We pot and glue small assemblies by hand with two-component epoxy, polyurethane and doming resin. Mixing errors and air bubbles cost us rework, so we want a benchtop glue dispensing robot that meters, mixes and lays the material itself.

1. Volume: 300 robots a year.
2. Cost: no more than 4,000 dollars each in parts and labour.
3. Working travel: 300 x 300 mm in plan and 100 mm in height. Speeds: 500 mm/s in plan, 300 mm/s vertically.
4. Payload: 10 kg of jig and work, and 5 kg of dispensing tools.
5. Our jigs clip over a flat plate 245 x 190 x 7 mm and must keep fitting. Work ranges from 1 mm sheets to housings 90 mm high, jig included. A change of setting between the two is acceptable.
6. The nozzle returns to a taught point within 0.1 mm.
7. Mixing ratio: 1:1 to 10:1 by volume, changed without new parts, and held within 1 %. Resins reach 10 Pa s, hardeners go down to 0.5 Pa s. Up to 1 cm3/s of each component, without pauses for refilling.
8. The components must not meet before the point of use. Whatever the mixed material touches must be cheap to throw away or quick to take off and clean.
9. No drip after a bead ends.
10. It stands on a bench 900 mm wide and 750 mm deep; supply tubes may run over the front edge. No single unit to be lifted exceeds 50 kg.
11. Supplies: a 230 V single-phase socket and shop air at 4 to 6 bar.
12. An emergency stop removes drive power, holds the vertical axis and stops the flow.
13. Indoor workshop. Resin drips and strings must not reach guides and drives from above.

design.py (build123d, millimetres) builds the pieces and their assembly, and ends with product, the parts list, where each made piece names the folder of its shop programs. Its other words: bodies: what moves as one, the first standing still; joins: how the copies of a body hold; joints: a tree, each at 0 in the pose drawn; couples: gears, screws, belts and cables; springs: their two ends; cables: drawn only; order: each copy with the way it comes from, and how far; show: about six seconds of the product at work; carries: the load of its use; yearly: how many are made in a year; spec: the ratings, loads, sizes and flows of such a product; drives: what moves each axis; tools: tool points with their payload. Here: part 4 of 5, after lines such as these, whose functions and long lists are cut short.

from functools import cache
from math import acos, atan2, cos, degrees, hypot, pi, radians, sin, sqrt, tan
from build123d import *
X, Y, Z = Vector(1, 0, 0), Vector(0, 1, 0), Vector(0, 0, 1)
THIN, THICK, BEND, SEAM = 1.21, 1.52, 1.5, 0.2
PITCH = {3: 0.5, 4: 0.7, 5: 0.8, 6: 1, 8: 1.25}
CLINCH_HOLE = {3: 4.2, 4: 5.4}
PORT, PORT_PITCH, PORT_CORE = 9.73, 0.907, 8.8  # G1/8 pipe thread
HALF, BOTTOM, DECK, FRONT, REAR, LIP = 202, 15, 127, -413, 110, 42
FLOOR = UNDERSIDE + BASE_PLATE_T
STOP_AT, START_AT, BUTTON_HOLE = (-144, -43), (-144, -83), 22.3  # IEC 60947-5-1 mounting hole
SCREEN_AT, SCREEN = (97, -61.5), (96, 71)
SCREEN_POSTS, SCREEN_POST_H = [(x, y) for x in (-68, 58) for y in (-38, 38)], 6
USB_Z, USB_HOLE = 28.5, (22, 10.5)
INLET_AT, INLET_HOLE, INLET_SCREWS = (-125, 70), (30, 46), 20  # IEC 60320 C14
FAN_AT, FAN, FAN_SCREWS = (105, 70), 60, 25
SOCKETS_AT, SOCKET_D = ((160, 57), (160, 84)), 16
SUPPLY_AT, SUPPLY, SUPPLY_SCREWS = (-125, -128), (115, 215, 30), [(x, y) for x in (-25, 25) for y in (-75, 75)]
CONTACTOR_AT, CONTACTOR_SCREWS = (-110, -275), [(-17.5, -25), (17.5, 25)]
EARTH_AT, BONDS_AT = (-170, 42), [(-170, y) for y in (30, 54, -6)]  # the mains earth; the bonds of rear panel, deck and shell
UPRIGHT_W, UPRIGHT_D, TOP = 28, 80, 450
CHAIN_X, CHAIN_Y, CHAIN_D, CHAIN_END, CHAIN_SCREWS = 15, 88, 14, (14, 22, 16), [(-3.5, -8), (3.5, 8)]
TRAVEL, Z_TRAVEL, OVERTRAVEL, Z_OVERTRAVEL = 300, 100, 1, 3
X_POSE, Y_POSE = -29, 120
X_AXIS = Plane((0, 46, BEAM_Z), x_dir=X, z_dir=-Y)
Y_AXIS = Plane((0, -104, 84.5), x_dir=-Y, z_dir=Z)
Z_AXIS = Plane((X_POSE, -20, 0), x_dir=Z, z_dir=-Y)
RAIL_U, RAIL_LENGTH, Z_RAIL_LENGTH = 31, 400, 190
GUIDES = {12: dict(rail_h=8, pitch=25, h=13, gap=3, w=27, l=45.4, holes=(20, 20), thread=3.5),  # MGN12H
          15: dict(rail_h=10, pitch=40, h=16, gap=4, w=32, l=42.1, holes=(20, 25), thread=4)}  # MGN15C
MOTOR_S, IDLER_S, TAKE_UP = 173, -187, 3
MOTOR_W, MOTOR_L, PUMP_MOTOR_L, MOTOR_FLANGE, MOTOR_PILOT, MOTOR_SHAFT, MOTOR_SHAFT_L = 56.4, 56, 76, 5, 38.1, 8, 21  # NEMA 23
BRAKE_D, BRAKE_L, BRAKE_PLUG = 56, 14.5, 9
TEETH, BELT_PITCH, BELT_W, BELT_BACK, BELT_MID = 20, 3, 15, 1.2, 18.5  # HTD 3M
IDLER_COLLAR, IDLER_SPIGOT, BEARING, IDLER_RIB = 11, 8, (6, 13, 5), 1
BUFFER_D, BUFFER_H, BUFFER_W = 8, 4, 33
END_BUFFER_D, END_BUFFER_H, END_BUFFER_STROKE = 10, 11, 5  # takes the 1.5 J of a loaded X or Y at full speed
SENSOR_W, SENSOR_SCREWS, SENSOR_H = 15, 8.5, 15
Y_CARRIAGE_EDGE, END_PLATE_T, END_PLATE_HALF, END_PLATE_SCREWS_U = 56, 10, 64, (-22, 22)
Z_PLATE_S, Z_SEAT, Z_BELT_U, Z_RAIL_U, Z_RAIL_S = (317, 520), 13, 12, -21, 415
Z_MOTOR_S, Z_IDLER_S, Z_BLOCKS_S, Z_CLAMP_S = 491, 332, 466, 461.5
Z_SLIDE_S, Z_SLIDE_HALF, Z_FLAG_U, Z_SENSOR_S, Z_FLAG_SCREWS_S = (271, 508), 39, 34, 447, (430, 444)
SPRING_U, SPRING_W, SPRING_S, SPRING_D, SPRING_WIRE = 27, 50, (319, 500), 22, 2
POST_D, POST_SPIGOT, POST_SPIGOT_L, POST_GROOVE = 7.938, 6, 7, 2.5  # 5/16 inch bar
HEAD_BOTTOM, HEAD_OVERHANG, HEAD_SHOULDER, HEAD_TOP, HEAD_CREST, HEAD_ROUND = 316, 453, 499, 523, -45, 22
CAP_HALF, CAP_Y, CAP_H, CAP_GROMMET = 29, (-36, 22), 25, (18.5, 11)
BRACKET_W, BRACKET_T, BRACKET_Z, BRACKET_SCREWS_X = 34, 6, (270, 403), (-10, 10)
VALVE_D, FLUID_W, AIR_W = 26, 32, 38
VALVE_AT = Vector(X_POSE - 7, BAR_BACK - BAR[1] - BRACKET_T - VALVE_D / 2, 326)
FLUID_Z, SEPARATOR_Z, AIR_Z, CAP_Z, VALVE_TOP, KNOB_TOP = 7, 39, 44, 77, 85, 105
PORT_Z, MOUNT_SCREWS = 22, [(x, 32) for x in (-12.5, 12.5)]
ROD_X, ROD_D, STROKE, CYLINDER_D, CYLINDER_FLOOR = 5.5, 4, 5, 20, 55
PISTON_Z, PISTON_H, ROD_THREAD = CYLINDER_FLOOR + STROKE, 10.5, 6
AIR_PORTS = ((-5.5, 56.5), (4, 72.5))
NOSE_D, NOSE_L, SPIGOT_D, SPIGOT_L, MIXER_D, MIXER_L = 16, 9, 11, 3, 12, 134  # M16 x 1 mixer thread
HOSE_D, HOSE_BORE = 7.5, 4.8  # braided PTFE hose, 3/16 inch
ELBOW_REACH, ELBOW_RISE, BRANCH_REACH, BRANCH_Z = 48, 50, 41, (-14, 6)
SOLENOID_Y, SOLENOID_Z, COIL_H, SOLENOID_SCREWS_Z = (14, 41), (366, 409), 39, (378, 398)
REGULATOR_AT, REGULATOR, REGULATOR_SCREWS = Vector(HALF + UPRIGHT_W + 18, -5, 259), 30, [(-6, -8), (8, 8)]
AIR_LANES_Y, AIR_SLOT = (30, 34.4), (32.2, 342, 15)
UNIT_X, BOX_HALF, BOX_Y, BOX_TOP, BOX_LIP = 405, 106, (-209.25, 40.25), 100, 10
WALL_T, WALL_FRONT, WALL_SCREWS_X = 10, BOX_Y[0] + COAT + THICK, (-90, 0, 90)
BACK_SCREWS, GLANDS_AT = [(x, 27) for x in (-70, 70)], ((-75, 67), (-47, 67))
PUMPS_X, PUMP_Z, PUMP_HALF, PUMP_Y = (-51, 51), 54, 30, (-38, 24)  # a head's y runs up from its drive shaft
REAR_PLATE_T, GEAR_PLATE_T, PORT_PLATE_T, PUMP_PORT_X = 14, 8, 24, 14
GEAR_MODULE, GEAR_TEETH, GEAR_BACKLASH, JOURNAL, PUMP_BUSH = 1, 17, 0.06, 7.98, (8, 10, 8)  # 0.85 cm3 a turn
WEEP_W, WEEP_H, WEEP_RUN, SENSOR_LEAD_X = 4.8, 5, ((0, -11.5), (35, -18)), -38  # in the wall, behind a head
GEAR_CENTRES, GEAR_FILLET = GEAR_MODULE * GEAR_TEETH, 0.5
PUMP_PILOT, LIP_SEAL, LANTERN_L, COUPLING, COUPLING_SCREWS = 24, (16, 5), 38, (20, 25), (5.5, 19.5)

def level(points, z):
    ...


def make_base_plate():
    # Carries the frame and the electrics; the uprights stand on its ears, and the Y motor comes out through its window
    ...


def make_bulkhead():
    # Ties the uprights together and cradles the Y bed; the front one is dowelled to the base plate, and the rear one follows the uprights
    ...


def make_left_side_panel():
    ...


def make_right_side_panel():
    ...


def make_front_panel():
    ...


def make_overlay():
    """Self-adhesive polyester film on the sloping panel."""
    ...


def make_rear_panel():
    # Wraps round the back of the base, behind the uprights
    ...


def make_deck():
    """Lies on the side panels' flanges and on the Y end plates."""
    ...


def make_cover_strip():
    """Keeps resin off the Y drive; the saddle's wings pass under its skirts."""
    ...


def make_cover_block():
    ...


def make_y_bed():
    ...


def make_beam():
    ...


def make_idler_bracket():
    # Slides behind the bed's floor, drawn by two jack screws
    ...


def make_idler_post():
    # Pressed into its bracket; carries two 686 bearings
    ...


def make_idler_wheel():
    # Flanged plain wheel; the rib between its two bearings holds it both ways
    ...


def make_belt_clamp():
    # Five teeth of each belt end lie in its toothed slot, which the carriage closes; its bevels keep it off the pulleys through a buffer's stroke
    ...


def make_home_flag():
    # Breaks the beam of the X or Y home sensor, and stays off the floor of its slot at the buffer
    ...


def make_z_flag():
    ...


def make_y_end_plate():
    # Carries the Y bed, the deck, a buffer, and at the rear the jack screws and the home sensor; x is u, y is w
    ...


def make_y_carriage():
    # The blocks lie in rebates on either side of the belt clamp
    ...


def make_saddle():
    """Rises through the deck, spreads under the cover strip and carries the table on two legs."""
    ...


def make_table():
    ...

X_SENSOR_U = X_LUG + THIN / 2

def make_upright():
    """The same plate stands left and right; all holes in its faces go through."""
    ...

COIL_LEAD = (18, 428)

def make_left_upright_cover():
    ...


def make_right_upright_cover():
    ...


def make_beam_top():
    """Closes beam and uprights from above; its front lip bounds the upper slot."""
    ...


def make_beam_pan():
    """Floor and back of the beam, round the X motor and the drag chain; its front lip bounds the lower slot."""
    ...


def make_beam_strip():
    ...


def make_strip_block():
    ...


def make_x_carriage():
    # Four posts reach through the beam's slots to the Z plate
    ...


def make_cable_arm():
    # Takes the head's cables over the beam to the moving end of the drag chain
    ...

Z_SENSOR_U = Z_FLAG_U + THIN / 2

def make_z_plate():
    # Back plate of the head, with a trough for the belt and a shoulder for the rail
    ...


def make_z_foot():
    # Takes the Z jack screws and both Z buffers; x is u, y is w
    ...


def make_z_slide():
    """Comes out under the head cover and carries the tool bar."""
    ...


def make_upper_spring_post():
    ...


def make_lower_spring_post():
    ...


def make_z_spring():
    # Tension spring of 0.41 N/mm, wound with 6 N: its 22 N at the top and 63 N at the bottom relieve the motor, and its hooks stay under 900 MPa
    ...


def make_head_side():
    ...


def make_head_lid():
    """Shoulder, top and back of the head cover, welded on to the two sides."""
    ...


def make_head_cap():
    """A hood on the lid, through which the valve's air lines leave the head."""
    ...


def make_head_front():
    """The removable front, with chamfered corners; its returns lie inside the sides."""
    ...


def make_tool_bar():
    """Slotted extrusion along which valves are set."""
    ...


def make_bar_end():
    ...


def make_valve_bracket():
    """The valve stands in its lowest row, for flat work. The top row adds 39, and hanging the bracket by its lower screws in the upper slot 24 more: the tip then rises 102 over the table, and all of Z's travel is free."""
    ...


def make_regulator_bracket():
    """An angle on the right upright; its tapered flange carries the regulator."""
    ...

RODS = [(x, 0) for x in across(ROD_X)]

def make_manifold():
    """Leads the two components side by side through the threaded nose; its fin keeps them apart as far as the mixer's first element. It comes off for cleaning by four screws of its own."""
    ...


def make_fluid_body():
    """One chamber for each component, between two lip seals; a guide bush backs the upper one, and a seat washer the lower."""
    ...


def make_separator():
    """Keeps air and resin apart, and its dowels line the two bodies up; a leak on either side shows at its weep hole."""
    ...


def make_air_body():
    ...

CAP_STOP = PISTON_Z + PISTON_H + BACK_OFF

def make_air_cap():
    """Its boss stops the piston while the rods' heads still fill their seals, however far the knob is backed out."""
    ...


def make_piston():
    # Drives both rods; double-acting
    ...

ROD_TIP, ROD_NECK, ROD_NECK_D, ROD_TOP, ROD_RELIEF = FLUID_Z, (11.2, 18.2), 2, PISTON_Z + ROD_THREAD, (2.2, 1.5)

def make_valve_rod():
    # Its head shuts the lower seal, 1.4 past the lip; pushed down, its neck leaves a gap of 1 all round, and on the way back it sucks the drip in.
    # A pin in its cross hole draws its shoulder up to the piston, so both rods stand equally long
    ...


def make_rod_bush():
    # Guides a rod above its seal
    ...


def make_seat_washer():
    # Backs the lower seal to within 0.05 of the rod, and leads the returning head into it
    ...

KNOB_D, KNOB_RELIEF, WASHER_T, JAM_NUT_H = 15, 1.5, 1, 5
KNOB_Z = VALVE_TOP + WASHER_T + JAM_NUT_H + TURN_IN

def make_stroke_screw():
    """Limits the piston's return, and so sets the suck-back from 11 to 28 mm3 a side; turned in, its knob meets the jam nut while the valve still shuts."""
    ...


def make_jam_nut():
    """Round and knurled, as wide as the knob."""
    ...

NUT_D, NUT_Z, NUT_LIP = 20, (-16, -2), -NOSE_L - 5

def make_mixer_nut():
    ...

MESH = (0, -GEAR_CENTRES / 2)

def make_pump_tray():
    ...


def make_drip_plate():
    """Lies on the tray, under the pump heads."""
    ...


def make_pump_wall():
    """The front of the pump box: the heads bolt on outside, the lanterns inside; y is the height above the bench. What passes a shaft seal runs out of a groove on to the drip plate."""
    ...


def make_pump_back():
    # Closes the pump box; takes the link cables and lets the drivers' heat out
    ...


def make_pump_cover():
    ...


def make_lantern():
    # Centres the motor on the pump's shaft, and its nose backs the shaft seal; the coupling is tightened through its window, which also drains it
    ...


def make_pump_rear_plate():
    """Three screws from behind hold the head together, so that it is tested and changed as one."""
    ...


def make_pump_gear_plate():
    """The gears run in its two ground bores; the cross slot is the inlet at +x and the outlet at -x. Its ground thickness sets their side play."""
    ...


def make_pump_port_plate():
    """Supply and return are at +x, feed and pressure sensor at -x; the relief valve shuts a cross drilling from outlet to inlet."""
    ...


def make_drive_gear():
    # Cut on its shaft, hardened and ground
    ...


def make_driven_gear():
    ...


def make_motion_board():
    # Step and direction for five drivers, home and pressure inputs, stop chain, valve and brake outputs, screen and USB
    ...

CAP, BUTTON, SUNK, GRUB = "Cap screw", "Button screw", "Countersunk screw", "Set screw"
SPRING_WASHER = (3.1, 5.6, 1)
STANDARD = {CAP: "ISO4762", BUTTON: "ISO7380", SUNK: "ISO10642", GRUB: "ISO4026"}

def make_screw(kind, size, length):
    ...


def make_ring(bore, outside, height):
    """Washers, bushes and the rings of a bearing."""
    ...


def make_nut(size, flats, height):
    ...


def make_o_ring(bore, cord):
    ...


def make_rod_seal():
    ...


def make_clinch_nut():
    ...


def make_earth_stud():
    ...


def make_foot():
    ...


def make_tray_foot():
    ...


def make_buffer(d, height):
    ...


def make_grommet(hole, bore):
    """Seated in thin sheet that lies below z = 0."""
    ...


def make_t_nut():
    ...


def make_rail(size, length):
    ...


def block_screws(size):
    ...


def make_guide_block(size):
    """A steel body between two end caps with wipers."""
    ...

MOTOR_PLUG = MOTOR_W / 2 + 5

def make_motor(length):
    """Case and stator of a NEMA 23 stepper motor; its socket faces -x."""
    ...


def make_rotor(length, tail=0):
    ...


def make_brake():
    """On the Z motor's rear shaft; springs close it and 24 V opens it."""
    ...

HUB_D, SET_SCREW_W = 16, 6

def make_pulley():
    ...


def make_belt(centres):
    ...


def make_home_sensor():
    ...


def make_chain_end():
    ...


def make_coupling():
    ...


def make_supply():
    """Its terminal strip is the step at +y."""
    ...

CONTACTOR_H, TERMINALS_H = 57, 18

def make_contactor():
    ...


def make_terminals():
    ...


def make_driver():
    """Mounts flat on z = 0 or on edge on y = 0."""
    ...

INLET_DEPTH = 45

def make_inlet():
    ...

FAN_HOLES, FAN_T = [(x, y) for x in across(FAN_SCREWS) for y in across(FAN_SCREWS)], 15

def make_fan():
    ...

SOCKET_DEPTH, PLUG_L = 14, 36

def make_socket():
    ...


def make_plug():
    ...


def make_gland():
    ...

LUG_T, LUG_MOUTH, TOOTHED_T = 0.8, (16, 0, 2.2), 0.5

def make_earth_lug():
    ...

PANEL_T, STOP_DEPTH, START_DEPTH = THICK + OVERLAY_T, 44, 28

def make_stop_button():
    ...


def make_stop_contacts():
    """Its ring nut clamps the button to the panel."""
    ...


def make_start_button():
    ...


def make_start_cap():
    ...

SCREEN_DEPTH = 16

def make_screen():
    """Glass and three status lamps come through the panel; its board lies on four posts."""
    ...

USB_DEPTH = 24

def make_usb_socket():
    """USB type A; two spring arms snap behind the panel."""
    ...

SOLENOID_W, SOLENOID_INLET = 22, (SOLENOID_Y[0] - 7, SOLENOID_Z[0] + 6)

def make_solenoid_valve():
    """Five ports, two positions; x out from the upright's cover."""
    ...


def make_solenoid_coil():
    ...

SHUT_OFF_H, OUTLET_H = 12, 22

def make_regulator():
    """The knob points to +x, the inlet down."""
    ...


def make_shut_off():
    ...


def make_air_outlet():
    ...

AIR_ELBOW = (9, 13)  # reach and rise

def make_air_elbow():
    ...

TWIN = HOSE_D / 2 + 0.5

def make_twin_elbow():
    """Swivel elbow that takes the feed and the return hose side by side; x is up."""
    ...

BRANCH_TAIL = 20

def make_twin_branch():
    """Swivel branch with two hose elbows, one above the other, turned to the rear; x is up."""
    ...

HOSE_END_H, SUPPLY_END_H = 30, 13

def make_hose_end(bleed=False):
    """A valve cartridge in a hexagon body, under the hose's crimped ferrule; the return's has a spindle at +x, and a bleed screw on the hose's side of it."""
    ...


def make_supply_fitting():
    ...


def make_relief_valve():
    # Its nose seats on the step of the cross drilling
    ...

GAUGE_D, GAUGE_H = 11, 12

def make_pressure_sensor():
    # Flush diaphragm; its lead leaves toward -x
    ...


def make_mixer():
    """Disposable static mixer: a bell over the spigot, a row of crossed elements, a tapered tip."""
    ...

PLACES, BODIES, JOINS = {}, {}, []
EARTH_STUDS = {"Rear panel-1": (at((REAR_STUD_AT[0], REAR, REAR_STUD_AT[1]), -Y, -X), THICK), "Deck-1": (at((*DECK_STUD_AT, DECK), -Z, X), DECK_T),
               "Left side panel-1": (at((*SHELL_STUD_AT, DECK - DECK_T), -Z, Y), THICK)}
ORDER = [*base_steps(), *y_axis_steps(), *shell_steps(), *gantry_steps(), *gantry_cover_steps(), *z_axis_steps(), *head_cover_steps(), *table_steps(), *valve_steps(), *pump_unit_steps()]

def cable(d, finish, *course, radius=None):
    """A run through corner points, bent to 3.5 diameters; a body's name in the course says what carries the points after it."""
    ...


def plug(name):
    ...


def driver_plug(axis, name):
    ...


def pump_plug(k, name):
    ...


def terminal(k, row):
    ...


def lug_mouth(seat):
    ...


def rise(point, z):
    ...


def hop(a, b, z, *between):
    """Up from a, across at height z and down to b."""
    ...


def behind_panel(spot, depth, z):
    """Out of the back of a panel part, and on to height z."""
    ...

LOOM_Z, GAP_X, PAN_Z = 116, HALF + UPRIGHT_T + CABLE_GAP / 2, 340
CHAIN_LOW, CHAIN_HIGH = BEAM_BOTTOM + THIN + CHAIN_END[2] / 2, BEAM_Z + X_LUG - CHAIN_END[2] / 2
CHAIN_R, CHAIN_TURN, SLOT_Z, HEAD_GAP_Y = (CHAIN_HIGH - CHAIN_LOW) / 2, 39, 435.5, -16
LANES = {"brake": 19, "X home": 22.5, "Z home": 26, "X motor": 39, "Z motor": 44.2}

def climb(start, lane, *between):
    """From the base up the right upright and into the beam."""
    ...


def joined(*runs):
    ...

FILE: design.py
def chain_loop(d, finish, dy=0, dz=0):
    """Round the drag chain, from its fixed end on the pan to its moving end on the cable arm; at the end of the left buffer's stroke the loop stays 3 mm inside the pan."""
    y, mouth = CHAIN_Y + dy, CHAIN_X - CHAIN_END[0] / 2
    bend = mouth + (X_POSE - TRAVEL / 2 - OVERTRAVEL - END_BUFFER_STROKE) / 2
    return {"d": d, "finish": finish, "through": [
        ["frame", [mouth, y, CHAIN_LOW - dz], [-1, 0, 0]], ["frame", [bend, y, CHAIN_LOW - dz], [-1, 0, 0]], ["frame", [bend - CHAIN_R - dz, y, CHAIN_LOW + CHAIN_R], [0, 0, 1]],
        ["carriage", [bend, y, CHAIN_HIGH + dz], [1, 0, 0]], ["carriage", [X_POSE + mouth, y, CHAIN_HIGH + dz], [1, 0, 0]]]}


def to_head(d, finish, before, bend_x, lane_x, dy, dz, after):
    """Across the pan, through the drag chain, over the beam and out through the upper slot."""
    y, low, high, mouth, turn = CHAIN_Y + dy, CHAIN_LOW - dz, CHAIN_HIGH + dz, CHAIN_X + CHAIN_END[0] / 2, X_POSE + CHAIN_TURN
    return joined(cable(d, finish, *before, (bend_x, before[-1][1], PAN_Z), (bend_x - 30, y, PAN_Z), (mouth + 34, y, PAN_Z), (mouth + 8, y, low), (mouth, y, low)),
                  chain_loop(d, finish, dy, dz),
                  cable(d, finish, "carriage", (X_POSE + mouth, y, high), (turn, y, high), (turn, CHAIN_Y - 20, SLOT_Z), (X_POSE + lane_x, 20, SLOT_Z), *after, radius=3 * d))


def valve_point(x, y, z):
    return VALVE_AT + Vector(x, y, z)


def air_line(k):
    """Behind the Z plate it hangs in a loop, which pays out through the cap the 85 mm that Z's travel takes."""
    y, (port_y, port_z), lane, dz = AIR_LANES_Y[k], AIR_PORTS[k], X_POSE + 24 + 4.5 * k, (-2.1, 2.1)[k]
    start, end = Vector(HALF + UPRIGHT_W + 15, y, SOLENOID_Z[0]), valve_point(AIR_W / 2 + AIR_ELBOW[0], port_y, port_z + AIR_ELBOW[1])
    x, z, gap = X_POSE + CAP_GROMMET[0], HEAD_TOP + CAP_GROMMET[1] - dz, -8.5 - 4.5 * k
    down, up, bottom = lane - 25, X_POSE + 33.5, 362
    loop = ((lane, gap, SLOT_Z), (down, gap, SLOT_Z), (down, gap, bottom), (up, gap, bottom), (up, gap, 470), (x + 1, gap, 512))
    return to_head(4, "white plastic", (start, (start.X, y, PAN_Z + 1)), 106 - 5 * k, lane - X_POSE, -4 + 4 * k, 3.5, (*loop, (x, gap, z), (x, -72, z), "slide", rise(end, 495), end))


def hose(x, rise, crown, *tail):
    """A braided hose in a free arch, as points with their headings: it rises from a pump, and from its crown on it moves with the valve."""
    start = (UNIT_X + x, WALL_FRONT - REAR_PLATE_T - GEAR_PLATE_T - PORT_PLATE_T / 2, PUMP_Z + PUMP_Y[1] + HOSE_END_H)
    course = [("frame", start, Z), ("frame", *rise), *[("slide", *point) for point in (crown, *tail)]]
    return {"d": HOSE_D, "finish": "stainless steel", "through": [[body, [round(v, 2) for v in point], [round(v, 4) for v in Vector(way).normalized()]] for body, point, way in course]}


def to_branch(k):
    """Down beside the head's right side, and forward into the branch."""
    end, y = valve_point(FLUID_W / 2 + BRANCH_REACH, BRANCH_TAIL, PORT_Z + BRANCH_Z[k]), -34 - 12 * k
    return (((end.X, y, 520), -Z), ((end.X, y, end.Z + 38), -Z), (end, -Y))


def to_elbow(y):
    return (valve_point(-FLUID_W / 2 - ELBOW_REACH, y, PORT_Z + ELBOW_RISE), -Z)


def supply_tube(x, *run):
    start = Vector(UNIT_X + x, WALL_FRONT - REAR_PLATE_T - GEAR_PLATE_T - PORT_PLATE_T - SUPPLY_END_H, PUMP_Z - GEAR_CENTRES / 2)
    return cable(10, "#c9d6dc plastic", start, start - Y * 30, *run, radius=90)  # 8 mm bore


def link(k, d, name):
    """From the robot's rear panel along the bench, through its gland to the first pump driver."""
    (x, z), (gland_x, gland_z), end = SOCKETS_AT[k], GLANDS_AT[k], pump_plug(0, name)
    y, gland_x = REAR + PLUG_L + 24 + 12 * k, UNIT_X + gland_x
    return cable(d, "black rubber", (x, REAR + PLUG_L, z), (x, y, z), (x + 50, y + 10, d / 2), (gland_x - 50, y + 10, d / 2), (gland_x, y - 20, gland_z), (gland_x, 5, gland_z),
                 (end.X, end.Y - 20, gland_z), (end.X, end.Y - 20, end.Z), end)


def pump_motor_lead(k):
    side, start = (-1, 1)[k], pump_plug(k, "motor")
    end = Vector(UNIT_X + PUMPS_X[k] + side * MOTOR_PLUG, WALL_FRONT + WALL_T + LANTERN_L + PUMP_MOTOR_L - 8, PUMP_Z)
    x = end.X + side * 15
    return cable(4, "grey rubber", start, start - Y * 16, *([(x, start.Y - 16, start.Z), (x, end.Y - 32, start.Z), (x, end.Y - 32, end.Z + 4), (x, end.Y, end.Z)]), end)


def sensor_lead(k):
    """Round the head, through the wall and along the motor, to the end of the signal link."""
    x, z, end = UNIT_X + PUMPS_X[k], PUMP_Z + MESH[1], pump_plug(0, "signal")
    y, lane = WALL_FRONT - REAR_PLATE_T - GEAR_PLATE_T - PORT_PLATE_T - GAUGE_H + 4, x + SENSOR_LEAD_X
    return cable(2.5, "black rubber", (x - PUMP_PORT_X - GAUGE_D / 2, y, z), (lane, y, z), (lane, end.Y - 14, z), (end.X, end.Y - 14, z), (end.X, end.Y - 14, end.Z), end, radius=7.5)


def wiring():
    strip_y, strip_z = SUPPLY_AT[1] + SUPPLY[1] / 2 - 7, FLOOR + SUPPLY[2] - 8
    mains, volts, logic = (Vector(SUPPLY_AT[0] + dx, strip_y, strip_z) for dx in (-30, 20, 40))
    line, load, coil = (Vector(CONTACTOR_AT[0] + dx, CONTACTOR_AT[1] + dy, FLOOR + CONTACTOR_H - 12) for dx, dy in ((-5, 15), (15, 15), (15, -15)))
    inlet = Vector(INLET_AT[0], REAR - INLET_DEPTH, INLET_AT[1])
    earth, rear_bond, deck_bond, shell_bond = (lug_mouth(Pos(x, y, FLOOR)) for x, y in (EARTH_AT, *BONDS_AT))
    rear, deck, shell = (lug_mouth(place * Pos(0, 0, thickness)) for place, thickness in EARTH_STUDS.values())
    under_bed, y_motor = FLOOR + 14, Y_AXIS.from_local_coords((MOTOR_S - MOTOR_PLUG, 0, 8 - MOTOR_L))
    x_motor, z_motor = X_AXIS.from_local_coords((MOTOR_S - MOTOR_PLUG, 0, 8 - MOTOR_L)), Z_AXIS.from_local_coords((Z_MOTOR_S, Z_BELT_U - MOTOR_PLUG, 8 - MOTOR_L))
    y_home, x_home = Y_AXIS.from_local_coords((1.5 - HALF, Y_CARRIAGE_EDGE + THIN / 2, SENSOR_W - 12)), X_AXIS.from_local_coords((1.8 - HALF, X_SENSOR_U, SENSOR_W - 12))
    z_home, fan = Z_AXIS.from_local_coords((Z_SENSOR_S, Z_SENSOR_U, Z_SEAT)), Vector(FAN_AT[0], REAR - THICK - FAN_T, FAN_AT[1])
    brake = Z_AXIS.from_local_coords((Z_MOTOR_S - BRAKE_PLUG, Z_BELT_U - MOTOR_PLUG, -MOTOR_L - BRAKE_L / 2))
    power_socket, signal_socket = (Vector(x, REAR - SOCKET_DEPTH, z) for x, z in SOCKETS_AT)
    coil_lead, air_out = Vector(HALF + UPRIGHT_W + 2, *COIL_LEAD), REGULATOR_AT + Z * (REGULATOR / 2 + SHUT_OFF_H + OUTLET_H)
    air_in = Vector(HALF + UPRIGHT_W + SOLENOID_W / 2, SOLENOID_INLET[0], SOLENOID_INLET[1] - 9.5)
    usb, start = Vector(0, FRONT + USB_DEPTH, USB_Z), driver_plug("Y", "motor")
    return [
        cable(6, "black rubber", inlet + Z * 12, inlet + Vector(0, -25, 12), (mains.X, 0, 82), rise(mains, 82), mains),
        cable(3, "#9bb82e plastic", inlet - Z * 8, (inlet.X, EARTH_AT[1], inlet.Z - 8), (inlet.X, EARTH_AT[1], earth.Z), earth),
        cable(2.5, "#9bb82e plastic", rear, rear - X * 12, (rear.X - 3, 82, rear.Z + 14), (rear.X - 3, rear_bond.Y, rear.Z + 14), rear_bond + X * 20, rear_bond, radius=8),
        cable(2.5, "#9bb82e plastic", deck, deck + X * 46, rise(deck + X * 46, deck_bond.Z), deck_bond),
        cable(2.5, "#9bb82e plastic", shell, (shell.X, shell_bond.Y, shell.Z), rise(shell_bond + X * 24, 90), shell_bond + X * 24, shell_bond),
        cable(5, "red rubber", *hop(volts, line, 100)),
        cable(5, "red rubber", load, rise(load, 96), (-52, -222, 96), (-52, -222, under_bed), (50, -180, under_bed), (52, -170, 84), rise(terminal(0, -1), 84), terminal(0, -1)),
        cable(4, "red rubber", logic, rise(logic, 76), (-56, -205, 76), (-56, -205, under_bed), (48, -205, under_bed), (50, -205, 76), rise(plug("supply"), 76), plug("supply")),
        cable(3, "blue rubber", coil, rise(coil, 90), (-70, -335, 90), (-70, -335, 60), (plug("contactor").X + 8, -335, 60), rise(plug("contactor"), 60), plug("contactor")),
        *[cable(4, "red rubber", *hop(terminal(k + 1, 1), driver_plug(axis, "power"), 113)) for k, axis in enumerate("YXZ")],
        *[cable(3.5, "grey rubber", *hop(plug(f"{axis} driver"), driver_plug(axis, "signal"), 110)) for axis in "YXZ"],
        cable(5, "red rubber", terminal(4, 1), rise(terminal(4, 1), 70), (182, -140, 70), (182, -25, 66), (power_socket.X, 5, power_socket.Z), power_socket),
        cable(4, "grey rubber", plug("pump signal"), rise(plug("pump signal"), 88), (176, -170, 88), (176, -20, 84), (signal_socket.X, 0, signal_socket.Z), signal_socket),
        cable(3.5, "black rubber", plug("fan"), rise(plug("fan"), 78), (170, -170, 78), (170, -22, 78), (fan.X, 0, fan.Z), fan),
        cable(4, "blue rubber", *behind_panel(STOP_AT, STOP_DEPTH, 52), (-110, -345, 52), (plug("stop").X, -345, 56), rise(plug("stop"), 56), plug("stop")),
        cable(3, "blue rubber", *behind_panel(START_AT, START_DEPTH, 38), (-100, -352, 38), (plug("start").X, -352, 52), rise(plug("start"), 52), plug("start")),
        cable(4, "grey rubber", *behind_panel((SCREEN_AT[0] + 25, SCREEN_AT[1] + 15), SCREEN_DEPTH, 70), rise(plug("screen"), 70), plug("screen")),
        cable(3.5, "black rubber", usb, usb + Y * 6, (0, -362, 46), (plug("USB").X, -362, 46), (plug("USB").X, -320, 62), rise(plug("USB"), 62), plug("USB")),
        cable(5, "grey rubber", start, rise(start, LOOM_Z), (start.X - 4, -20, LOOM_Z), (start.X - 4, -20, 36), (0, -20, y_motor.Z), y_motor),
        cable(5, "grey rubber", *climb(driver_plug("X", "motor"), "X motor"), (175, LANES["X motor"], PAN_Z), (150, 82, PAN_Z), (100, 96, PAN_Z), (100, x_motor.Y, x_motor.Z), x_motor),
        to_head(5, "grey rubber", climb(driver_plug("Z", "motor"), "Z motor"), 150, 39, 3, -2.5,
                ((X_POSE + 39, HEAD_GAP_Y, SLOT_Z), (X_POSE + 39, HEAD_GAP_Y, z_motor.Z), (X_POSE + 39, z_motor.Y, z_motor.Z), z_motor)),
        cable(3, "black rubber", plug("Y home"), rise(plug("Y home"), 104), (180, -10, 104), (150, 0, 88), (140, 82, 88), (y_home.X + 22, 85, 66), (y_home.X, y_home.Y - 0.3, 66), y_home - Y * 0.3),
        cable(3, "black rubber", *climb(plug("X home"), "X home", (186, -200)), (x_home.X, LANES["X home"], PAN_Z), (x_home.X, 80, PAN_Z), (x_home.X, 80, x_home.Z), x_home),
        to_head(3, "black rubber", climb(plug("Z home"), "Z home", (190, -200)), 136, 19.5, -3, -2.5, ((X_POSE + 19.5, -4.5, SLOT_Z), (X_POSE - 6, -4.5, z_home.Z), (z_home.X, -8, z_home.Z), z_home)),
        to_head(3, "blue rubber", climb(plug("brake"), "brake", (194, -200)), 129, 33.5, 4.2, 2.8, ((X_POSE + 33.5, -4.5, SLOT_Z), (X_POSE + 33.5, -4.5, brake.Z), (X_POSE + 33.5, brake.Y, brake.Z), brake)),
        cable(4, "blue rubber", plug("valve"), rise(plug("valve"), LOOM_Z), (plug("valve").X, 32, LOOM_Z), (GAP_X, 32, LOOM_Z), (GAP_X, 32, 160), (GAP_X, 13, 200), (GAP_X, 13, 370), (GAP_X, COIL_LEAD[0], 400), (GAP_X, *COIL_LEAD), coil_lead),
        chain_loop(CHAIN_D, "black plastic"),
        cable(4, "white plastic", air_out, air_out + Z * 10, air_in - Z * 12, air_in),
        air_line(0), air_line(1),
        link(0, 5, "power"), link(1, 4, "signal"),
        *[cable(3.5, finish, pump_plug(0, name), pump_plug(0, name) - Y * 14, pump_plug(1, name) - Y * 14, pump_plug(1, name)) for name, finish in (("power", "red rubber"), ("signal", "grey rubber"))],
        pump_motor_lead(0), pump_motor_lead(1), sensor_lead(0), sensor_lead(1),
        hose(PUMPS_X[0] - PUMP_PORT_X, ((322, -222, 419), (-3, 2, 10)), ((120, -100, 603), (-10, 7, 0)), *to_branch(0)),
        hose(PUMPS_X[0] + PUMP_PORT_X, ((346, -222, 423), (-3, 2, 10)), ((120, -110, 610), (-10, 6, 0)), *to_branch(1)),
        hose(PUMPS_X[1] - PUMP_PORT_X, ((403, -228, 429), (-3, 1, 10)), ((142, -162, 619), (-20, 5, 1)), ((-72, -111, 541), (-6, 1, -10)), to_elbow(-TWIN)),
        hose(PUMPS_X[1] + PUMP_PORT_X, ((439, -228, 441), (-2, 1, 10)), ((235, -170, 624), (-20, 5, 2)), ((-66, -100, 533), (-6, 1, -10)), to_elbow(TWIN)),
        supply_tube(PUMPS_X[0] + PUMP_PORT_X, (379, -400, 32), (367, -530, 5)),
        supply_tube(PUMPS_X[1] + PUMP_PORT_X, (485, -340, 26), (479, -440, 5)),
    ]


# ---------------------------------------------------------------- bill of pieces

ALU, PROFILE, STEEL, STAINLESS, PUMP_STEEL = "aluminium 6061-T6", "aluminium 6063-T6", "steel DC01", "stainless steel 303", "stainless steel 420"
WHITE, TEAL, SILVER, BLACK, SLATE, ZINC = "#eceeee paint", "#17789f paint", "aluminium", "#141618 anodised aluminium", "#414b4b anodised aluminium", "zinc steel"


def made(material, finish, *names, **more):
    return {name: {"folder": name.lower().replace(" ", "_"), "material": material, "finish": finish, **more} for name in names}


def thread(male, d, start, end, pitch=None):
    return {"male": male, "d": d, "pitch": pitch or PITCH[d], "from": list(start), "to": list(end)}


def inner_threads(d, points, way, depth):
    return [thread(False, d, p, Vector(p) + way * depth) for p in points]


def axial(male, d, z0, z1, pitch=None):
    return thread(male, d, (0, 0, z0), (0, 0, z1), pitch)


def bought(name, material, finish, grams=None, *threads):
    return {"bought": name, "material": material, "finish": finish, **({"grams": grams} if grams else {}), **({"threads": list(threads)} if threads else {})}


def guide(axis, size, length, name):
    name = f"linear guide {name}, rail {length} long"
    return {f"{axis} rail": bought(name, "steel", "blackened steel", round({12: 0.65, 15: 1.06}[size] * length)),
            f"{axis} guide block": bought(name, "steel", "steel", {12: 54, 15: 59}[size], *inner_threads(3, level(block_screws(size), GUIDES[size]["h"]), -Z, GUIDES[size]["thread"]))}


SPUD = axial(True, PORT, 0, -5.5, PORT_PITCH)
AXIS_MOTOR, PUMP_MOTOR = "stepper motor NEMA 23 x 56, 1.8 degrees, 2.8 A, 1.2 N m", "stepper motor NEMA 23 x 76, 1.8 degrees, 3 A, 2 N m"
BRAKE_MOTOR = AXIS_MOTOR + ", with power-off brake 1.3 N m, 24 V 7 W"
STOP, START = "emergency stop button 22 mm, latching, 2 NC contacts 24 V 3 A", "push button 22 mm, 1 NO contact 24 V 2 A"
SOLENOID, LINK = "solenoid valve 5/2, M5, 24 V 2.5 W", "circular connector GX16, keyed, 24 V 7 A"
BRIGHT = ("Button screw M3x8", "Cap screw M4x20", "Cap screw M5x30")
PIECES = {
    **made(ALU, SILVER, "Base plate", "Bulkhead", "Y end plate", "Y carriage", "Saddle", "Cover block", "Upright", "Strip block", "Idler bracket", "Idler wheel", "Belt clamp",
           "Z plate", "Z foot", "Z slide", "Bar end", "Valve bracket", "Lantern"),
    **made(ALU, "#a4a7a6 anodised aluminium", "Table"),
    **made(ALU, BLACK, "X carriage", "Pump wall"),
    **made(ALU, SLATE, "Separator", "Air body"),
    **made(ALU, SLATE, "Air cap", threads=[axial(False, 5, VALVE_TOP, CAP_STOP)]),
    **made(ALU, TEAL, "Pump tray"),
    **made(PROFILE, BLACK, "Y bed", "Beam"),
    **made(PROFILE, "#9a9da1 anodised aluminium", "Tool bar"),
    **made(STEEL, WHITE, "Left side panel", "Right side panel", "Front panel", "Rear panel", "Deck", "Cover strip", "Left upright cover", "Right upright cover", "Beam top", "Beam pan", "Beam strip",
           "Head side", "Head lid", "Head cap", "Head front", "Regulator bracket"),
    **made(STEEL, TEAL, "Pump cover", "Pump back"),
    **made(STEEL, "#141618 paint", "Drip plate"),
    **made(STEEL, ZINC, "Home flag", "Z flag", "Cable arm"),
    **made("PET", "#2c3a68 plastic", "Overlay"),
    **made(STAINLESS, "stainless steel", "Idler post", "Upper spring post", "Lower spring post", "Fluid body"),
    **made(STAINLESS, "stainless steel", "Manifold", threads=[axial(True, NOSE_D, -2, -NOSE_L, 1)]),
    **made(STAINLESS, "stainless steel", "Mixer nut", threads=[axial(False, NOSE_D, NUT_Z[1], -NOSE_L - 1, 1)]),
    **made(STAINLESS, "stainless steel", "Valve rod", threads=[axial(True, 3, ROD_TOP, PISTON_Z + ROD_RELIEF[1])]),
    **made(STAINLESS, "stainless steel", "Stroke screw", threads=[axial(True, 5, PISTON_Z + PISTON_H, KNOB_Z - KNOB_RELIEF)]),
    **made(STAINLESS, "stainless steel", "Jam nut", threads=[axial(False, 5, JAM_NUT_H, 0)]),
    **made("brass C360", "brass", "Piston", threads=inner_threads(3, level(RODS, 0), Z, ROD_THREAD + 1)),
    **made("PTFE", "white plastic", "Rod bush"),
    **made("acetal (POM)", "white plastic", "Seat washer"),
    **made(PUMP_STEEL, "blackened steel", "Pump rear plate", "Pump gear plate", "Pump port plate"),
    **made(PUMP_STEEL, "stainless steel", "Drive gear", "Driven gear"),
    **made("spring steel", "steel", "Z spring"),
    **made("FR4", "green plastic", "Motion board"),
    **{name: {"bought": f"{STANDARD[kind]} {size}", "finish": "stainless steel" if kind == SUNK or name in BRIGHT else "blackened steel"}
       for name in PLACES for kind, size in [name.rpartition(" ")[::2]] if kind in STANDARD},
    **{name: {"bought": f"ISO2338 {name.split()[-1]}"} for name in PLACES if name.startswith("Dowel")},
    **{name: {"bought": standard} for name, standard in (
        ("Clinch nut", "CLINCH M3"), ("Screen post", "STANDOFF M3x6"), ("Earth stud", "STUD M4x12"), ("Washer M3", "ISO7089 M3"), ("Nut M4", "ISO4032 M4"), ("Gland", "GLAND M12"),
        ("Gland nut", "ISO4035 M12x1.5"), ("Tray foot", "FOOT 20x5"), ("Bearing inner ring", "BEARING 686"), ("Bearing outer ring", "BEARING 686"))},
    "Rod seal": bought("spring-energised lip seal 4 x 7 x 2.4, 100 bar", "PTFE", "white plastic"),
    "Port ring": {"bought": "ORING 8x1", "material": "rubber EPDM"},  # EPDM bears epoxy resin and amine hardener
    "Plate ring": {"bought": "ORING 40x1.5", "material": "rubber EPDM"},
    "Air ring": {"bought": "ORING 4x1.5", "material": "rubber NBR"},
    "Piston ring": {"bought": "ORING 17x1.5", "material": "rubber NBR"},
    "Cap ring": {"bought": "ORING 20x1.5", "material": "rubber NBR"},
    **{f"Spacer M{d}x{h}": bought(f"hexagon spacer M{d} x {h}, male and female", "brass", "brass", None, axial(True, d, 0, -6), axial(False, d, h, h - 6.5)) for d, h in ((3, 8), (3, 12), (4, 10))},
    **{name: bought(f"grommet for a hole of {d} mm", "rubber", finish) for name, d, finish in (("Small grommet", 7, "black rubber"), ("Large grommet", 17, "black rubber"), ("Cap grommet", 12, "#d8d8d4 rubber"))},
    "Foot": bought("machine foot 40 mm with M8 stud", "rubber", "black rubber", 32, axial(True, 8, 0, 11)),
    "Buffer": bought("rubber buffer 8 x 4 with M3 stud", "rubber", "black rubber", None, axial(True, 3, 0, -5)),
    "End buffer": bought("polyurethane buffer 10 x 11, 90 Shore A, with M3 stud", "TPU", "black rubber", None, axial(True, 3, 0, -5)),
    "T-nut": bought("T-slot nut 30 long, 2 x M4", "steel", ZINC, None, *inner_threads(4, [(x, 0, 0) for x in BRACKET_SCREWS_X], -Z, 4.6)),
    **guide("X", 12, RAIL_LENGTH, "MGN12H"), **guide("Y", 15, RAIL_LENGTH, "MGN15C"), **guide("Z", 15, Z_RAIL_LENGTH, "MGN15C"),
    "Axis motor": bought(AXIS_MOTOR, "steel", "black paint", 480), "Axis rotor": bought(AXIS_MOTOR, "steel", "steel", 220),
    "Brake motor": bought(BRAKE_MOTOR, "steel", "black paint", 480), "Brake rotor": bought(BRAKE_MOTOR, "steel", "steel", 240), "Brake": bought(BRAKE_MOTOR, "steel", ZINC, 180),
    "Pump motor": bought(PUMP_MOTOR, "steel", "black paint", 700), "Pump rotor": bought(PUMP_MOTOR, "steel", "steel", 350),
    "Pulley": bought("timing pulley HTD 3M, 20 teeth, 15 wide, bore 8", "aluminium", SILVER, None, thread(False, 4, (HUB_D / 2, 0, SET_SCREW_W), (MOTOR_SHAFT / 2, 0, SET_SCREW_W))),
    "Long belt": bought("timing belt HTD 3M x 15, steel cord, 780 long", "rubber", "black rubber"),
    "Short belt": bought("timing belt HTD 3M x 15, steel cord, 378 long", "rubber", "black rubber"),
    "Home sensor": bought("slotted optical sensor, 5 mm gap, 24 V, NPN", "PC", "black plastic"),
    "Chain end": bought("drag chain end bracket with two brass M3 inserts", "PA6", "black plastic", None, *inner_threads(3, level(CHAIN_SCREWS, 0), Z, 4)),
    "Coupling": bought("jaw coupling 20 x 25, bores 8, 5 N m, for two set screws", "aluminium", SILVER, None, *inner_threads(4, [(0, COUPLING[0] / 2, z) for z in COUPLING_SCREWS], -Y, 6)),
    "Pump bush": bought("plain bearing bush 8 x 10 x 8, filled PPS, for use in chemicals", "PPS-GF40", "dark grey plastic"),
    "Shaft seal": bought("rotary shaft lip seal 8 x 16 x 5, 15 bar", "PTFE", "white plastic"),
    "Power supply": bought("enclosed power supply 230 V to 24 V 14.6 A 350 W", "aluminium", SILVER, 760, *inner_threads(4, level(SUPPLY_SCREWS, 0), Z, 5)),
    "Contactor": bought("mini contactor 24 V 16 A, coil 24 V 3 W", "PA6", "grey plastic", 180),
    "Terminal strip": bought("fused terminal strip 24 V 25 A, two poles, one input and four outputs with self-resetting fuses of 5 A", "PA6", "black plastic", 45),
    "Stepper driver": bought("stepper driver 24 V, 3 A rms and 4.2 A peak, 6400 microsteps", "aluminium", "black paint", 200),
    "Mains inlet": bought("mains inlet IEC C14 with switch, fuse 4 A and filter, 230 V", "PA6", "black plastic", 90),
    "Fan": bought("fan 60 x 15, 24 V 2 W", "PBT", "black plastic", 30),
    "Earth lug": bought("ring terminal M4 for the earth wire", "copper", "tin"),
    "Sealing washer": bought("thread seal washer M5, steel with a moulded NBR lip", "steel", ZINC),
    "Bearing spacer": bought("shim ring 6 x 8 x 1", "steel", "steel"),
    "Spring washer": bought("spring lock washer DIN 7980, size 3", "steel", "blackened steel"),
    "Toothed washer": bought("toothed lock washer DIN 6797 A 4.3", "steel", ZINC),
    # The power link has two pins and the signal link nine, so they can't be swapped; both are listed as one kind
    "Link socket": bought(LINK, "zinc", "chrome", 12, axial(True, SOCKET_D, 0, -SOCKET_DEPTH, 1), axial(True, 15, 2, 9, 1)),
    "Link socket nut": bought("panel nut M16 x 1", "brass", "chrome", None, axial(False, SOCKET_D, 0, 3, 1)),
    "Link plug": bought("cable plug GX16, keyed, 24 V 7 A", "zinc", "chrome", 18, axial(False, 15, 2, 9, 1)),
    "Stop button": bought(STOP, "PC", "#d8222e plastic", 22, axial(True, 22, 0, -14, 1)),
    "Stop contacts": bought(STOP, "PC", "dark grey plastic", 35, axial(False, 22, -PANEL_T, -PANEL_T - 13, 1)),
    "Start button": bought(START, "stainless steel", "chrome", 30, axial(True, 22, 0, -START_DEPTH, 1)),
    "Start cap": bought(START, "PC", "#109a62 plastic"),
    "Start nut": bought("panel nut M22 x 1", "brass", "chrome", None, axial(False, 22, 0, 3, 1)),
    "Touch screen": bought("serial touch screen 5 inch with three status lamps, 24 V 3 W", "glass", "#b4bff2 plastic", 160),
    "USB socket": bought("panel socket USB type A, snap-in", "ABS", "#77797b plastic"),
    "Solenoid valve": bought(SOLENOID, "aluminium", SILVER, 75), "Solenoid coil": bought(SOLENOID, "PBT", "black plastic", 50),
    "Regulator": bought("air pressure regulator G1/8, 0.5 to 8 bar, push-in inlet for 6 mm tube", "PA6", "black plastic", 90, axial(False, PORT, REGULATOR / 2, REGULATOR / 2 - 7, PORT_PITCH),
                        *inner_threads(3, [(x, REGULATOR / 2, z) for x, z in REGULATOR_SCREWS], -Y, 6)),
    "Shut-off valve": bought("hand slide valve G1/8", "aluminium", "#c22a34 paint", None, axial(True, PORT, 0, -6, PORT_PITCH), axial(False, PORT, SHUT_OFF_H, SHUT_OFF_H - 7, PORT_PITCH)),
    "Air outlet": bought("push-in fitting G1/8 for 4 mm tube", "PBT", "black plastic", None, axial(True, PORT, 0, -6, PORT_PITCH)),
    "Air elbow": bought("push-in swivel elbow M5 for 4 mm tube", "PBT", "black plastic", None, axial(True, 5, 0, -3.5)),
    "Twin elbow": bought("swivel elbow G1/8 for two hoses", "brass", "brass", None, SPUD),
    "Twin branch": bought("swivel branch G1/8 with two hose elbows", "brass", "brass", None, SPUD),
    "Feed valve": bought("check valve G1/8 with hose end", "stainless steel", "#b3a48c paint", None, SPUD),
    "Return valve": bought("needle shut-off valve G1/8 with bleed screw and hose end", "stainless steel", "#b3a48c paint", None, SPUD),
    "Supply fitting": bought("compression fitting G1/8 for 10 mm tube, bore 5", "stainless steel", "stainless steel", None, SPUD),
    "Relief valve": bought("relief valve cartridge G1/8, 30 bar", "stainless steel", "blackened steel", None, SPUD),
    "Pressure sensor": bought("pressure transducer G1/8, flush, 0 to 50 bar, 5 V", "stainless steel", "black plastic", None, SPUD),
    "Static mixer": bought("static mixer 12 x 125, bell inlet", "PP", "#2f8f6f plastic"),
}


def joint(name, kind, on, moves, point, axis, span=None):
    return {"name": name, "type": kind, "on": on, "moves": moves, "at": list(point), "axis": list(axis), **({"range": list(span)} if span else {})}


def belt_axis(name, plane, on, motor, idler):
    return [joint(f"{name} motor", "hinge", on, f"{name} rotor", plane.from_local_coords((*motor, BELT_MID)), plane.z_dir),
            joint(f"{name} idler", "hinge", on, f"{name} idler", plane.from_local_coords((*idler, BELT_MID)), plane.z_dir)]


BELTS = {"Y": (1, "Long belt-1", 1), "X": (2, "Long belt-2", -1), "Z": (3, "Short belt-1", -1)}  # copy number, belt, sense of the motor
MOTORS = {"Y": {"by": ["Axis motor-1", "Axis rotor-1"]}, "X": {"by": ["Axis motor-2", "Axis rotor-2"]}, "Z": {"by": ["Brake motor-1", "Brake rotor-1"], "brake": True}}
PUMPS = {"pump A": 1, "pump B": 2}
DEGREES_PER_MM = 360 / (TEETH * BELT_PITCH)
SPEEDS = {"Y": 500, "X": 500, "Z": 300}  # mm/s, which is also the motor's rpm
BELT_PULL = {rpm: round(1000 * torque * radians(DEGREES_PER_MM)) for rpm, torque in ((0, 1.2), (300, 0.8), (500, 0.6))}  # N, from the motor's N m on 24 V
TIP = valve_point(0, 0, -MIXER_L)
SPRING_ENDS = [list(Z_AXIS.from_local_coords((s, SPRING_U, SPRING_W))) for s in (SPRING_S[1] - POST_D / 2, SPRING_S[0] + POST_D / 2)]

if __name__ == "__main__":
    assembly = Compound(children=[
        *[place * make_base_plate() for place in PLACES["Base plate"]],  # Base plate
        *[place * make_foot() for place in PLACES["Foot"]],  # Foot
        *[place * make_bulkhead() for place in PLACES["Bulkhead"]],  # Bulkhead
        *[place * make_supply() for place in PLACES["Power supply"]],  # Power supply

        *[place * make_contactor() for place in PLACES["Contactor"]],  # Contactor
        *[place * make_terminals() for place in PLACES["Terminal strip"]],  # Terminal strip
        *[place * make_driver() for place in PLACES["Stepper driver"]],  # Stepper driver
        *[place * make_motion_board() for place in PLACES["Motion board"]],  # Motion board
        *[place * make_ring(4.3, 8, TOOTHED_T) for place in PLACES["Toothed washer"]],  # Toothed washer
        *[place * make_earth_lug() for place in PLACES["Earth lug"]],  # Earth lug
        *[place * make_y_bed() for place in PLACES["Y bed"]],  # Y bed
        *[place * make_rail(15, RAIL_LENGTH) for place in PLACES["Y rail"]],  # Y rail
        *[place * make_guide_block(15) for place in PLACES["Y guide block"]],  # Y guide block
        *[place * make_motor(MOTOR_L) for place in PLACES["Axis motor"]],  # Axis motor
        *[place * make_rotor(MOTOR_L) for place in PLACES["Axis rotor"]],  # Axis rotor
        *[place * make_pulley() for place in PLACES["Pulley"]],  # Pulley
        *[place * make_idler_bracket() for place in PLACES["Idler bracket"]],  # Idler bracket
        *[place * make_idler_post() for place in PLACES["Idler post"]],  # Idler post
        *[place * make_idler_wheel() for place in PLACES["Idler wheel"]],  # Idler wheel
        *[place * make_ring(8.3, *BEARING[1:]) for place in PLACES["Bearing outer ring"]],  # Bearing outer ring
        *[place * make_ring(BEARING[0], 8.2, BEARING[2]) for place in PLACES["Bearing inner ring"]],  # Bearing inner ring
        *[place * make_ring(BEARING[0] + 0.05, 8, IDLER_RIB) for place in PLACES["Bearing spacer"]],  # Bearing spacer
        *[place * make_ring(3.2, 7, 0.5) for place in PLACES["Washer M3"]],  # Washer M3
        *[place * make_belt_clamp() for place in PLACES["Belt clamp"]],  # Belt clamp
        *[place * make_belt(MOTOR_S - IDLER_S) for place in PLACES["Long belt"]],  # Long belt
        *[place * make_y_carriage() for place in PLACES["Y carriage"]],  # Y carriage
        *[place * make_home_flag() for place in PLACES["Home flag"]],  # Home flag
        *[place * make_y_end_plate() for place in PLACES["Y end plate"]],  # Y end plate
        *[place * make_buffer(END_BUFFER_D, END_BUFFER_H) for place in PLACES["End buffer"]],  # End buffer
        *[place * make_home_sensor() for place in PLACES["Home sensor"]],  # Home sensor
        *[place * make_front_panel() for place in PLACES["Front panel"]],  # Front panel
        *[place * make_left_side_panel() for place in PLACES["Left side panel"]],  # Left side panel
        *[place * make_right_side_panel() for place in PLACES["Right side panel"]],  # Right side panel
        *[place * make_clinch_nut() for place in PLACES["Clinch nut"]],  # Clinch nut
        *[place * make_earth_stud() for place in PLACES["Earth stud"]],  # Earth stud
        *[place * make_nut(4, 7, 3.2) for place in PLACES["Nut M4"]],  # Nut M4
        *[place * make_ring(3, CLINCH_HOLE[3], SCREEN_POST_H) for place in PLACES["Screen post"]],  # Screen post
        *[place * make_overlay() for place in PLACES["Overlay"]],  # Overlay
        *[place * make_screen() for place in PLACES["Touch screen"]],  # Touch screen
        *[place * make_stop_button() for place in PLACES["Stop button"]],  # Stop button
        *[place * make_stop_contacts() for place in PLACES["Stop contacts"]],  # Stop contacts
        *[place * make_start_button() for place in PLACES["Start button"]],  # Start button
        *[place * make_start_cap() for place in PLACES["Start cap"]],  # Start cap
        *[place * make_nut(22, 25, 3) for place in PLACES["Start nut"]],  # Start nut
        *[place * make_usb_socket() for place in PLACES["USB socket"]],  # USB socket
        *[place * make_rear_panel() for place in PLACES["Rear panel"]],  # Rear panel
        *[place * make_inlet() for place in PLACES["Mains inlet"]],  # Mains inlet
        *[place * make_fan() for place in PLACES["Fan"]],  # Fan
        *[place * make_socket() for place in PLACES["Link socket"]],  # Link socket
        *[place * make_nut(SOCKET_D, 19, 3) for place in PLACES["Link socket nut"]],  # Link socket nut
        *[place * make_plug() for place in PLACES["Link plug"]],  # Link plug
        *[place * make_deck() for place in PLACES["Deck"]],  # Deck
        *[place * make_saddle() for place in PLACES["Saddle"]],  # Saddle
        *[place * make_cover_block() for place in PLACES["Cover block"]],  # Cover block
        *[place * make_cover_strip() for place in PLACES["Cover strip"]],  # Cover strip
        *[place * make_table() for place in PLACES["Table"]],  # Table
        *[place * make_upright() for place in PLACES["Upright"]],  # Upright
        *[place * make_strip_block() for place in PLACES["Strip block"]],  # Strip block
        *[place * make_beam() for place in PLACES["Beam"]],  # Beam
        *[place * make_rail(12, RAIL_LENGTH) for place in PLACES["X rail"]],  # X rail
        *[place * make_guide_block(12) for place in PLACES["X guide block"]],  # X guide block
        *[place * make_x_carriage() for place in PLACES["X carriage"]],  # X carriage
        *[place * make_ring(*SPRING_WASHER) for place in PLACES["Spring washer"]],  # Spring washer
        *[place * make_cable_arm() for place in PLACES["Cable arm"]],  # Cable arm
        *[place * make_chain_end() for place in PLACES["Chain end"]],  # Chain end
        *[place * make_beam_pan() for place in PLACES["Beam pan"]],  # Beam pan
        *[place * make_beam_strip() for place in PLACES["Beam strip"]],  # Beam strip
        *[place * make_right_upright_cover() for place in PLACES["Right upright cover"]],  # Right upright cover
        *[place * make_grommet(7, 4) for place in PLACES["Small grommet"]],  # Small grommet
        *[place * make_grommet(AIR_SLOT[2] + 2, AIR_SLOT[2] - 1) for place in PLACES["Large grommet"]],  # Large grommet
        *[place * make_solenoid_valve() for place in PLACES["Solenoid valve"]],  # Solenoid valve
        *[place * make_solenoid_coil() for place in PLACES["Solenoid coil"]],  # Solenoid coil
        *[place * make_regulator_bracket() for place in PLACES["Regulator bracket"]],  # Regulator bracket
        *[place * make_regulator() for place in PLACES["Regulator"]],  # Regulator
        *[place * make_shut_off() for place in PLACES["Shut-off valve"]],  # Shut-off valve
        *[place * make_air_outlet() for place in PLACES["Air outlet"]],  # Air outlet
        *[place * make_left_upright_cover() for place in PLACES["Left upright cover"]],  # Left upright cover
        *[place * make_beam_top() for place in PLACES["Beam top"]],  # Beam top
        *[place * make_z_plate() for place in PLACES["Z plate"]],  # Z plate
        *[place * make_motor(MOTOR_L) for place in PLACES["Brake motor"]],  # Brake motor
        *[place * make_rotor(MOTOR_L, BRAKE_L) for place in PLACES["Brake rotor"]],  # Brake rotor
        *[place * make_brake() for place in PLACES["Brake"]],  # Brake
        *[place * make_upper_spring_post() for place in PLACES["Upper spring post"]],  # Upper spring post
        *[place * make_z_foot() for place in PLACES["Z foot"]],  # Z foot
        *[place * make_buffer(BUFFER_D, BUFFER_H) for place in PLACES["Buffer"]],  # Buffer
        *[place * make_rail(15, Z_RAIL_LENGTH) for place in PLACES["Z rail"]],  # Z rail
        *[place * make_guide_block(15) for place in PLACES["Z guide block"]],  # Z guide block
        *[place * make_belt(Z_MOTOR_S - Z_IDLER_S) for place in PLACES["Short belt"]],  # Short belt
        *[place * make_z_slide() for place in PLACES["Z slide"]],  # Z slide
        *[place * make_lower_spring_post() for place in PLACES["Lower spring post"]],  # Lower spring post
        *[place * make_z_flag() for place in PLACES["Z flag"]],  # Z flag
        *[place * make_z_spring() for place in PLACES["Z spring"]],  # Z spring
        *[place * make_head_lid() for place in PLACES["Head lid"]],  # Head lid
        *[place * make_head_side() for place in PLACES["Head side"]],  # Head side
        *[place * make_head_cap() for place in PLACES["Head cap"]],  # Head cap
        *[place * make_grommet(12, 9) for place in PLACES["Cap grommet"]],  # Cap grommet
        *[place * make_head_front() for place in PLACES["Head front"]],  # Head front
        *[place * make_tool_bar() for place in PLACES["Tool bar"]],  # Tool bar
        *[place * make_t_nut() for place in PLACES["T-nut"]],  # T-nut
        *[place * make_bar_end() for place in PLACES["Bar end"]],  # Bar end
        *[place * make_valve_bracket() for place in PLACES["Valve bracket"]],  # Valve bracket
        *[place * make_fluid_body() for place in PLACES["Fluid body"]],  # Fluid body
        *[place * make_rod_seal() for place in PLACES["Rod seal"]],  # Rod seal
        *[place * make_seat_washer() for place in PLACES["Seat washer"]],  # Seat washer
        *[place * make_rod_bush() for place in PLACES["Rod bush"]],  # Rod bush
        *[place * make_manifold() for place in PLACES["Manifold"]],  # Manifold
        *[place * make_o_ring(8, 1) for place in PLACES["Port ring"]],  # Port ring
        *[place * make_separator() for place in PLACES["Separator"]],  # Separator
        *[place * make_air_body() for place in PLACES["Air body"]],  # Air body
        *[place * make_o_ring(ROD_D, 1.5) for place in PLACES["Air ring"]],  # Air ring
        *[place * make_piston() for place in PLACES["Piston"]],  # Piston
        *[place * make_o_ring(17, 1.5) for place in PLACES["Piston ring"]],  # Piston ring
        *[place * make_valve_rod() for place in PLACES["Valve rod"]],  # Valve rod
        *[place * make_o_ring(20, 1.5) for place in PLACES["Cap ring"]],  # Cap ring
        *[place * make_air_cap() for place in PLACES["Air cap"]],  # Air cap
        *[place * make_stroke_screw() for place in PLACES["Stroke screw"]],  # Stroke screw
        *[place * make_jam_nut() for place in PLACES["Jam nut"]],  # Jam nut
        *[place * make_ring(5.1, 10, WASHER_T) for place in PLACES["Sealing washer"]],  # Sealing washer
        *[place * make_air_elbow() for place in PLACES["Air elbow"]],  # Air elbow
        *[place * make_twin_elbow() for place in PLACES["Twin elbow"]],  # Twin elbow
        *[place * make_twin_branch() for place in PLACES["Twin branch"]],  # Twin branch
        *[place * make_mixer() for place in PLACES["Static mixer"]],  # Static mixer
        *[place * make_mixer_nut() for place in PLACES["Mixer nut"]],  # Mixer nut
        *[place * make_pump_tray() for place in PLACES["Pump tray"]],  # Pump tray
        *[place * make_tray_foot() for place in PLACES["Tray foot"]],  # Tray foot
        *[place * make_pump_wall() for place in PLACES["Pump wall"]],  # Pump wall
        *[place * make_drip_plate() for place in PLACES["Drip plate"]],  # Drip plate
        *[place * make_pump_rear_plate() for place in PLACES["Pump rear plate"]],  # Pump rear plate
        *[place * make_ring(PUMP_BUSH[0], PUMP_BUSH[1] + 0.05, PUMP_BUSH[2]) for place in PLACES["Pump bush"]],  # Pump bush
        *[place * make_ring(PUMP_BUSH[0], LIP_SEAL[0] + 0.08, LIP_SEAL[1]) for place in PLACES["Shaft seal"]],  # Shaft seal
        *[place * make_o_ring(40, 1.5) for place in PLACES["Plate ring"]],  # Plate ring
        *[place * make_pump_gear_plate() for place in PLACES["Pump gear plate"]],  # Pump gear plate
        *[place * make_drive_gear() for place in PLACES["Drive gear"]],  # Drive gear
        *[place * make_driven_gear() for place in PLACES["Driven gear"]],  # Driven gear
        *[place * make_pump_port_plate() for place in PLACES["Pump port plate"]],  # Pump port plate
        *[place * make_relief_valve() for place in PLACES["Relief valve"]],  # Relief valve
        *[place * make_hose_end(bleed=True) for place in PLACES["Return valve"]],  # Return valve
        *[place * make_hose_end() for place in PLACES["Feed valve"]],  # Feed valve
        *[place * make_supply_fitting() for place in PLACES["Supply fitting"]],  # Supply fitting
        *[place * make_pressure_sensor() for place in PLACES["Pressure sensor"]],  # Pressure sensor
        *[place * make_lantern() for place in PLACES["Lantern"]],  # Lantern
        *[place * make_motor(PUMP_MOTOR_L) for place in PLACES["Pump motor"]],  # Pump motor
        *[place * make_rotor(PUMP_MOTOR_L) for place in PLACES["Pump rotor"]],  # Pump rotor
        *[place * make_coupling() for place in PLACES["Coupling"]],  # Coupling
        *[place * make_pump_back() for place in PLACES["Pump back"]],  # Pump back
        *[place * make_gland() for place in PLACES["Gland"]],  # Gland
        *[place * make_nut(12, 18, 6) for place in PLACES["Gland nut"]],  # Gland nut
        *[place * make_pump_cover() for place in PLACES["Pump cover"]],  # Pump cover
        *[place * make_screw(BUTTON, 3, 5) for place in PLACES["Button screw M3x5"]],  # Button screw M3x5
        *[place * make_screw(BUTTON, 3, 6) for place in PLACES["Button screw M3x6"]],  # Button screw M3x6
        *[place * make_screw(BUTTON, 3, 8) for place in PLACES["Button screw M3x8"]],  # Button screw M3x8
        *[place * make_screw(BUTTON, 4, 6) for place in PLACES["Button screw M4x6"]],  # Button screw M4x6
        *[place * make_screw(BUTTON, 4, 8) for place in PLACES["Button screw M4x8"]],  # Button screw M4x8
        *[place * make_screw(BUTTON, 4, 16) for place in PLACES["Button screw M4x16"]],  # Button screw M4x16
        *[place * make_screw(BUTTON, 4, 20) for place in PLACES["Button screw M4x20"]],  # Button screw M4x20
        *[place * make_screw(BUTTON, 5, 16) for place in PLACES["Button screw M5x16"]],  # Button screw M5x16
        *[place * make_screw(CAP, 3, 6) for place in PLACES["Cap screw M3x6"]],  # Cap screw M3x6
        *[place * make_screw(CAP, 3, 8) for place in PLACES["Cap screw M3x8"]],  # Cap screw M3x8
        *[place * make_screw(CAP, 3, 10) for place in PLACES["Cap screw M3x10"]],  # Cap screw M3x10
        *[place * make_screw(CAP, 3, 12) for place in PLACES["Cap screw M3x12"]],  # Cap screw M3x12
        *[place * make_screw(CAP, 3, 16) for place in PLACES["Cap screw M3x16"]],  # Cap screw M3x16
        *[place * make_screw(CAP, 3, 25) for place in PLACES["Cap screw M3x25"]],  # Cap screw M3x25
        *[place * make_screw(CAP, 3, 30) for place in PLACES["Cap screw M3x30"]],  # Cap screw M3x30
        *[place * make_screw(CAP, 3, 40) for place in PLACES["Cap screw M3x40"]],  # Cap screw M3x40
        *[place * make_screw(CAP, 4, 12) for place in PLACES["Cap screw M4x12"]],  # Cap screw M4x12
        *[place * make_screw(CAP, 4, 16) for place in PLACES["Cap screw M4x16"]],  # Cap screw M4x16
        *[place * make_screw(CAP, 4, 20) for place in PLACES["Cap screw M4x20"]],  # Cap screw M4x20
        *[place * make_screw(CAP, 4, 25) for place in PLACES["Cap screw M4x25"]],  # Cap screw M4x25
        *[place * make_screw(CAP, 4, 50) for place in PLACES["Cap screw M4x50"]],  # Cap screw M4x50
        *[place * make_screw(CAP, 5, 20) for place in PLACES["Cap screw M5x20"]],  # Cap screw M5x20
        *[place * make_screw(CAP, 5, 30) for place in PLACES["Cap screw M5x30"]],  # Cap screw M5x30
        *[place * make_screw(CAP, 5, 50) for place in PLACES["Cap screw M5x50"]],  # Cap screw M5x50
        *[place * make_screw(CAP, 6, 16) for place in PLACES["Cap screw M6x16"]],  # Cap screw M6x16
        *[place * make_screw(CAP, 6, 25) for place in PLACES["Cap screw M6x25"]],  # Cap screw M6x25
        *[place * make_screw(SUNK, 4, 12) for place in PLACES["Countersunk screw M4x12"]],  # Countersunk screw M4x12
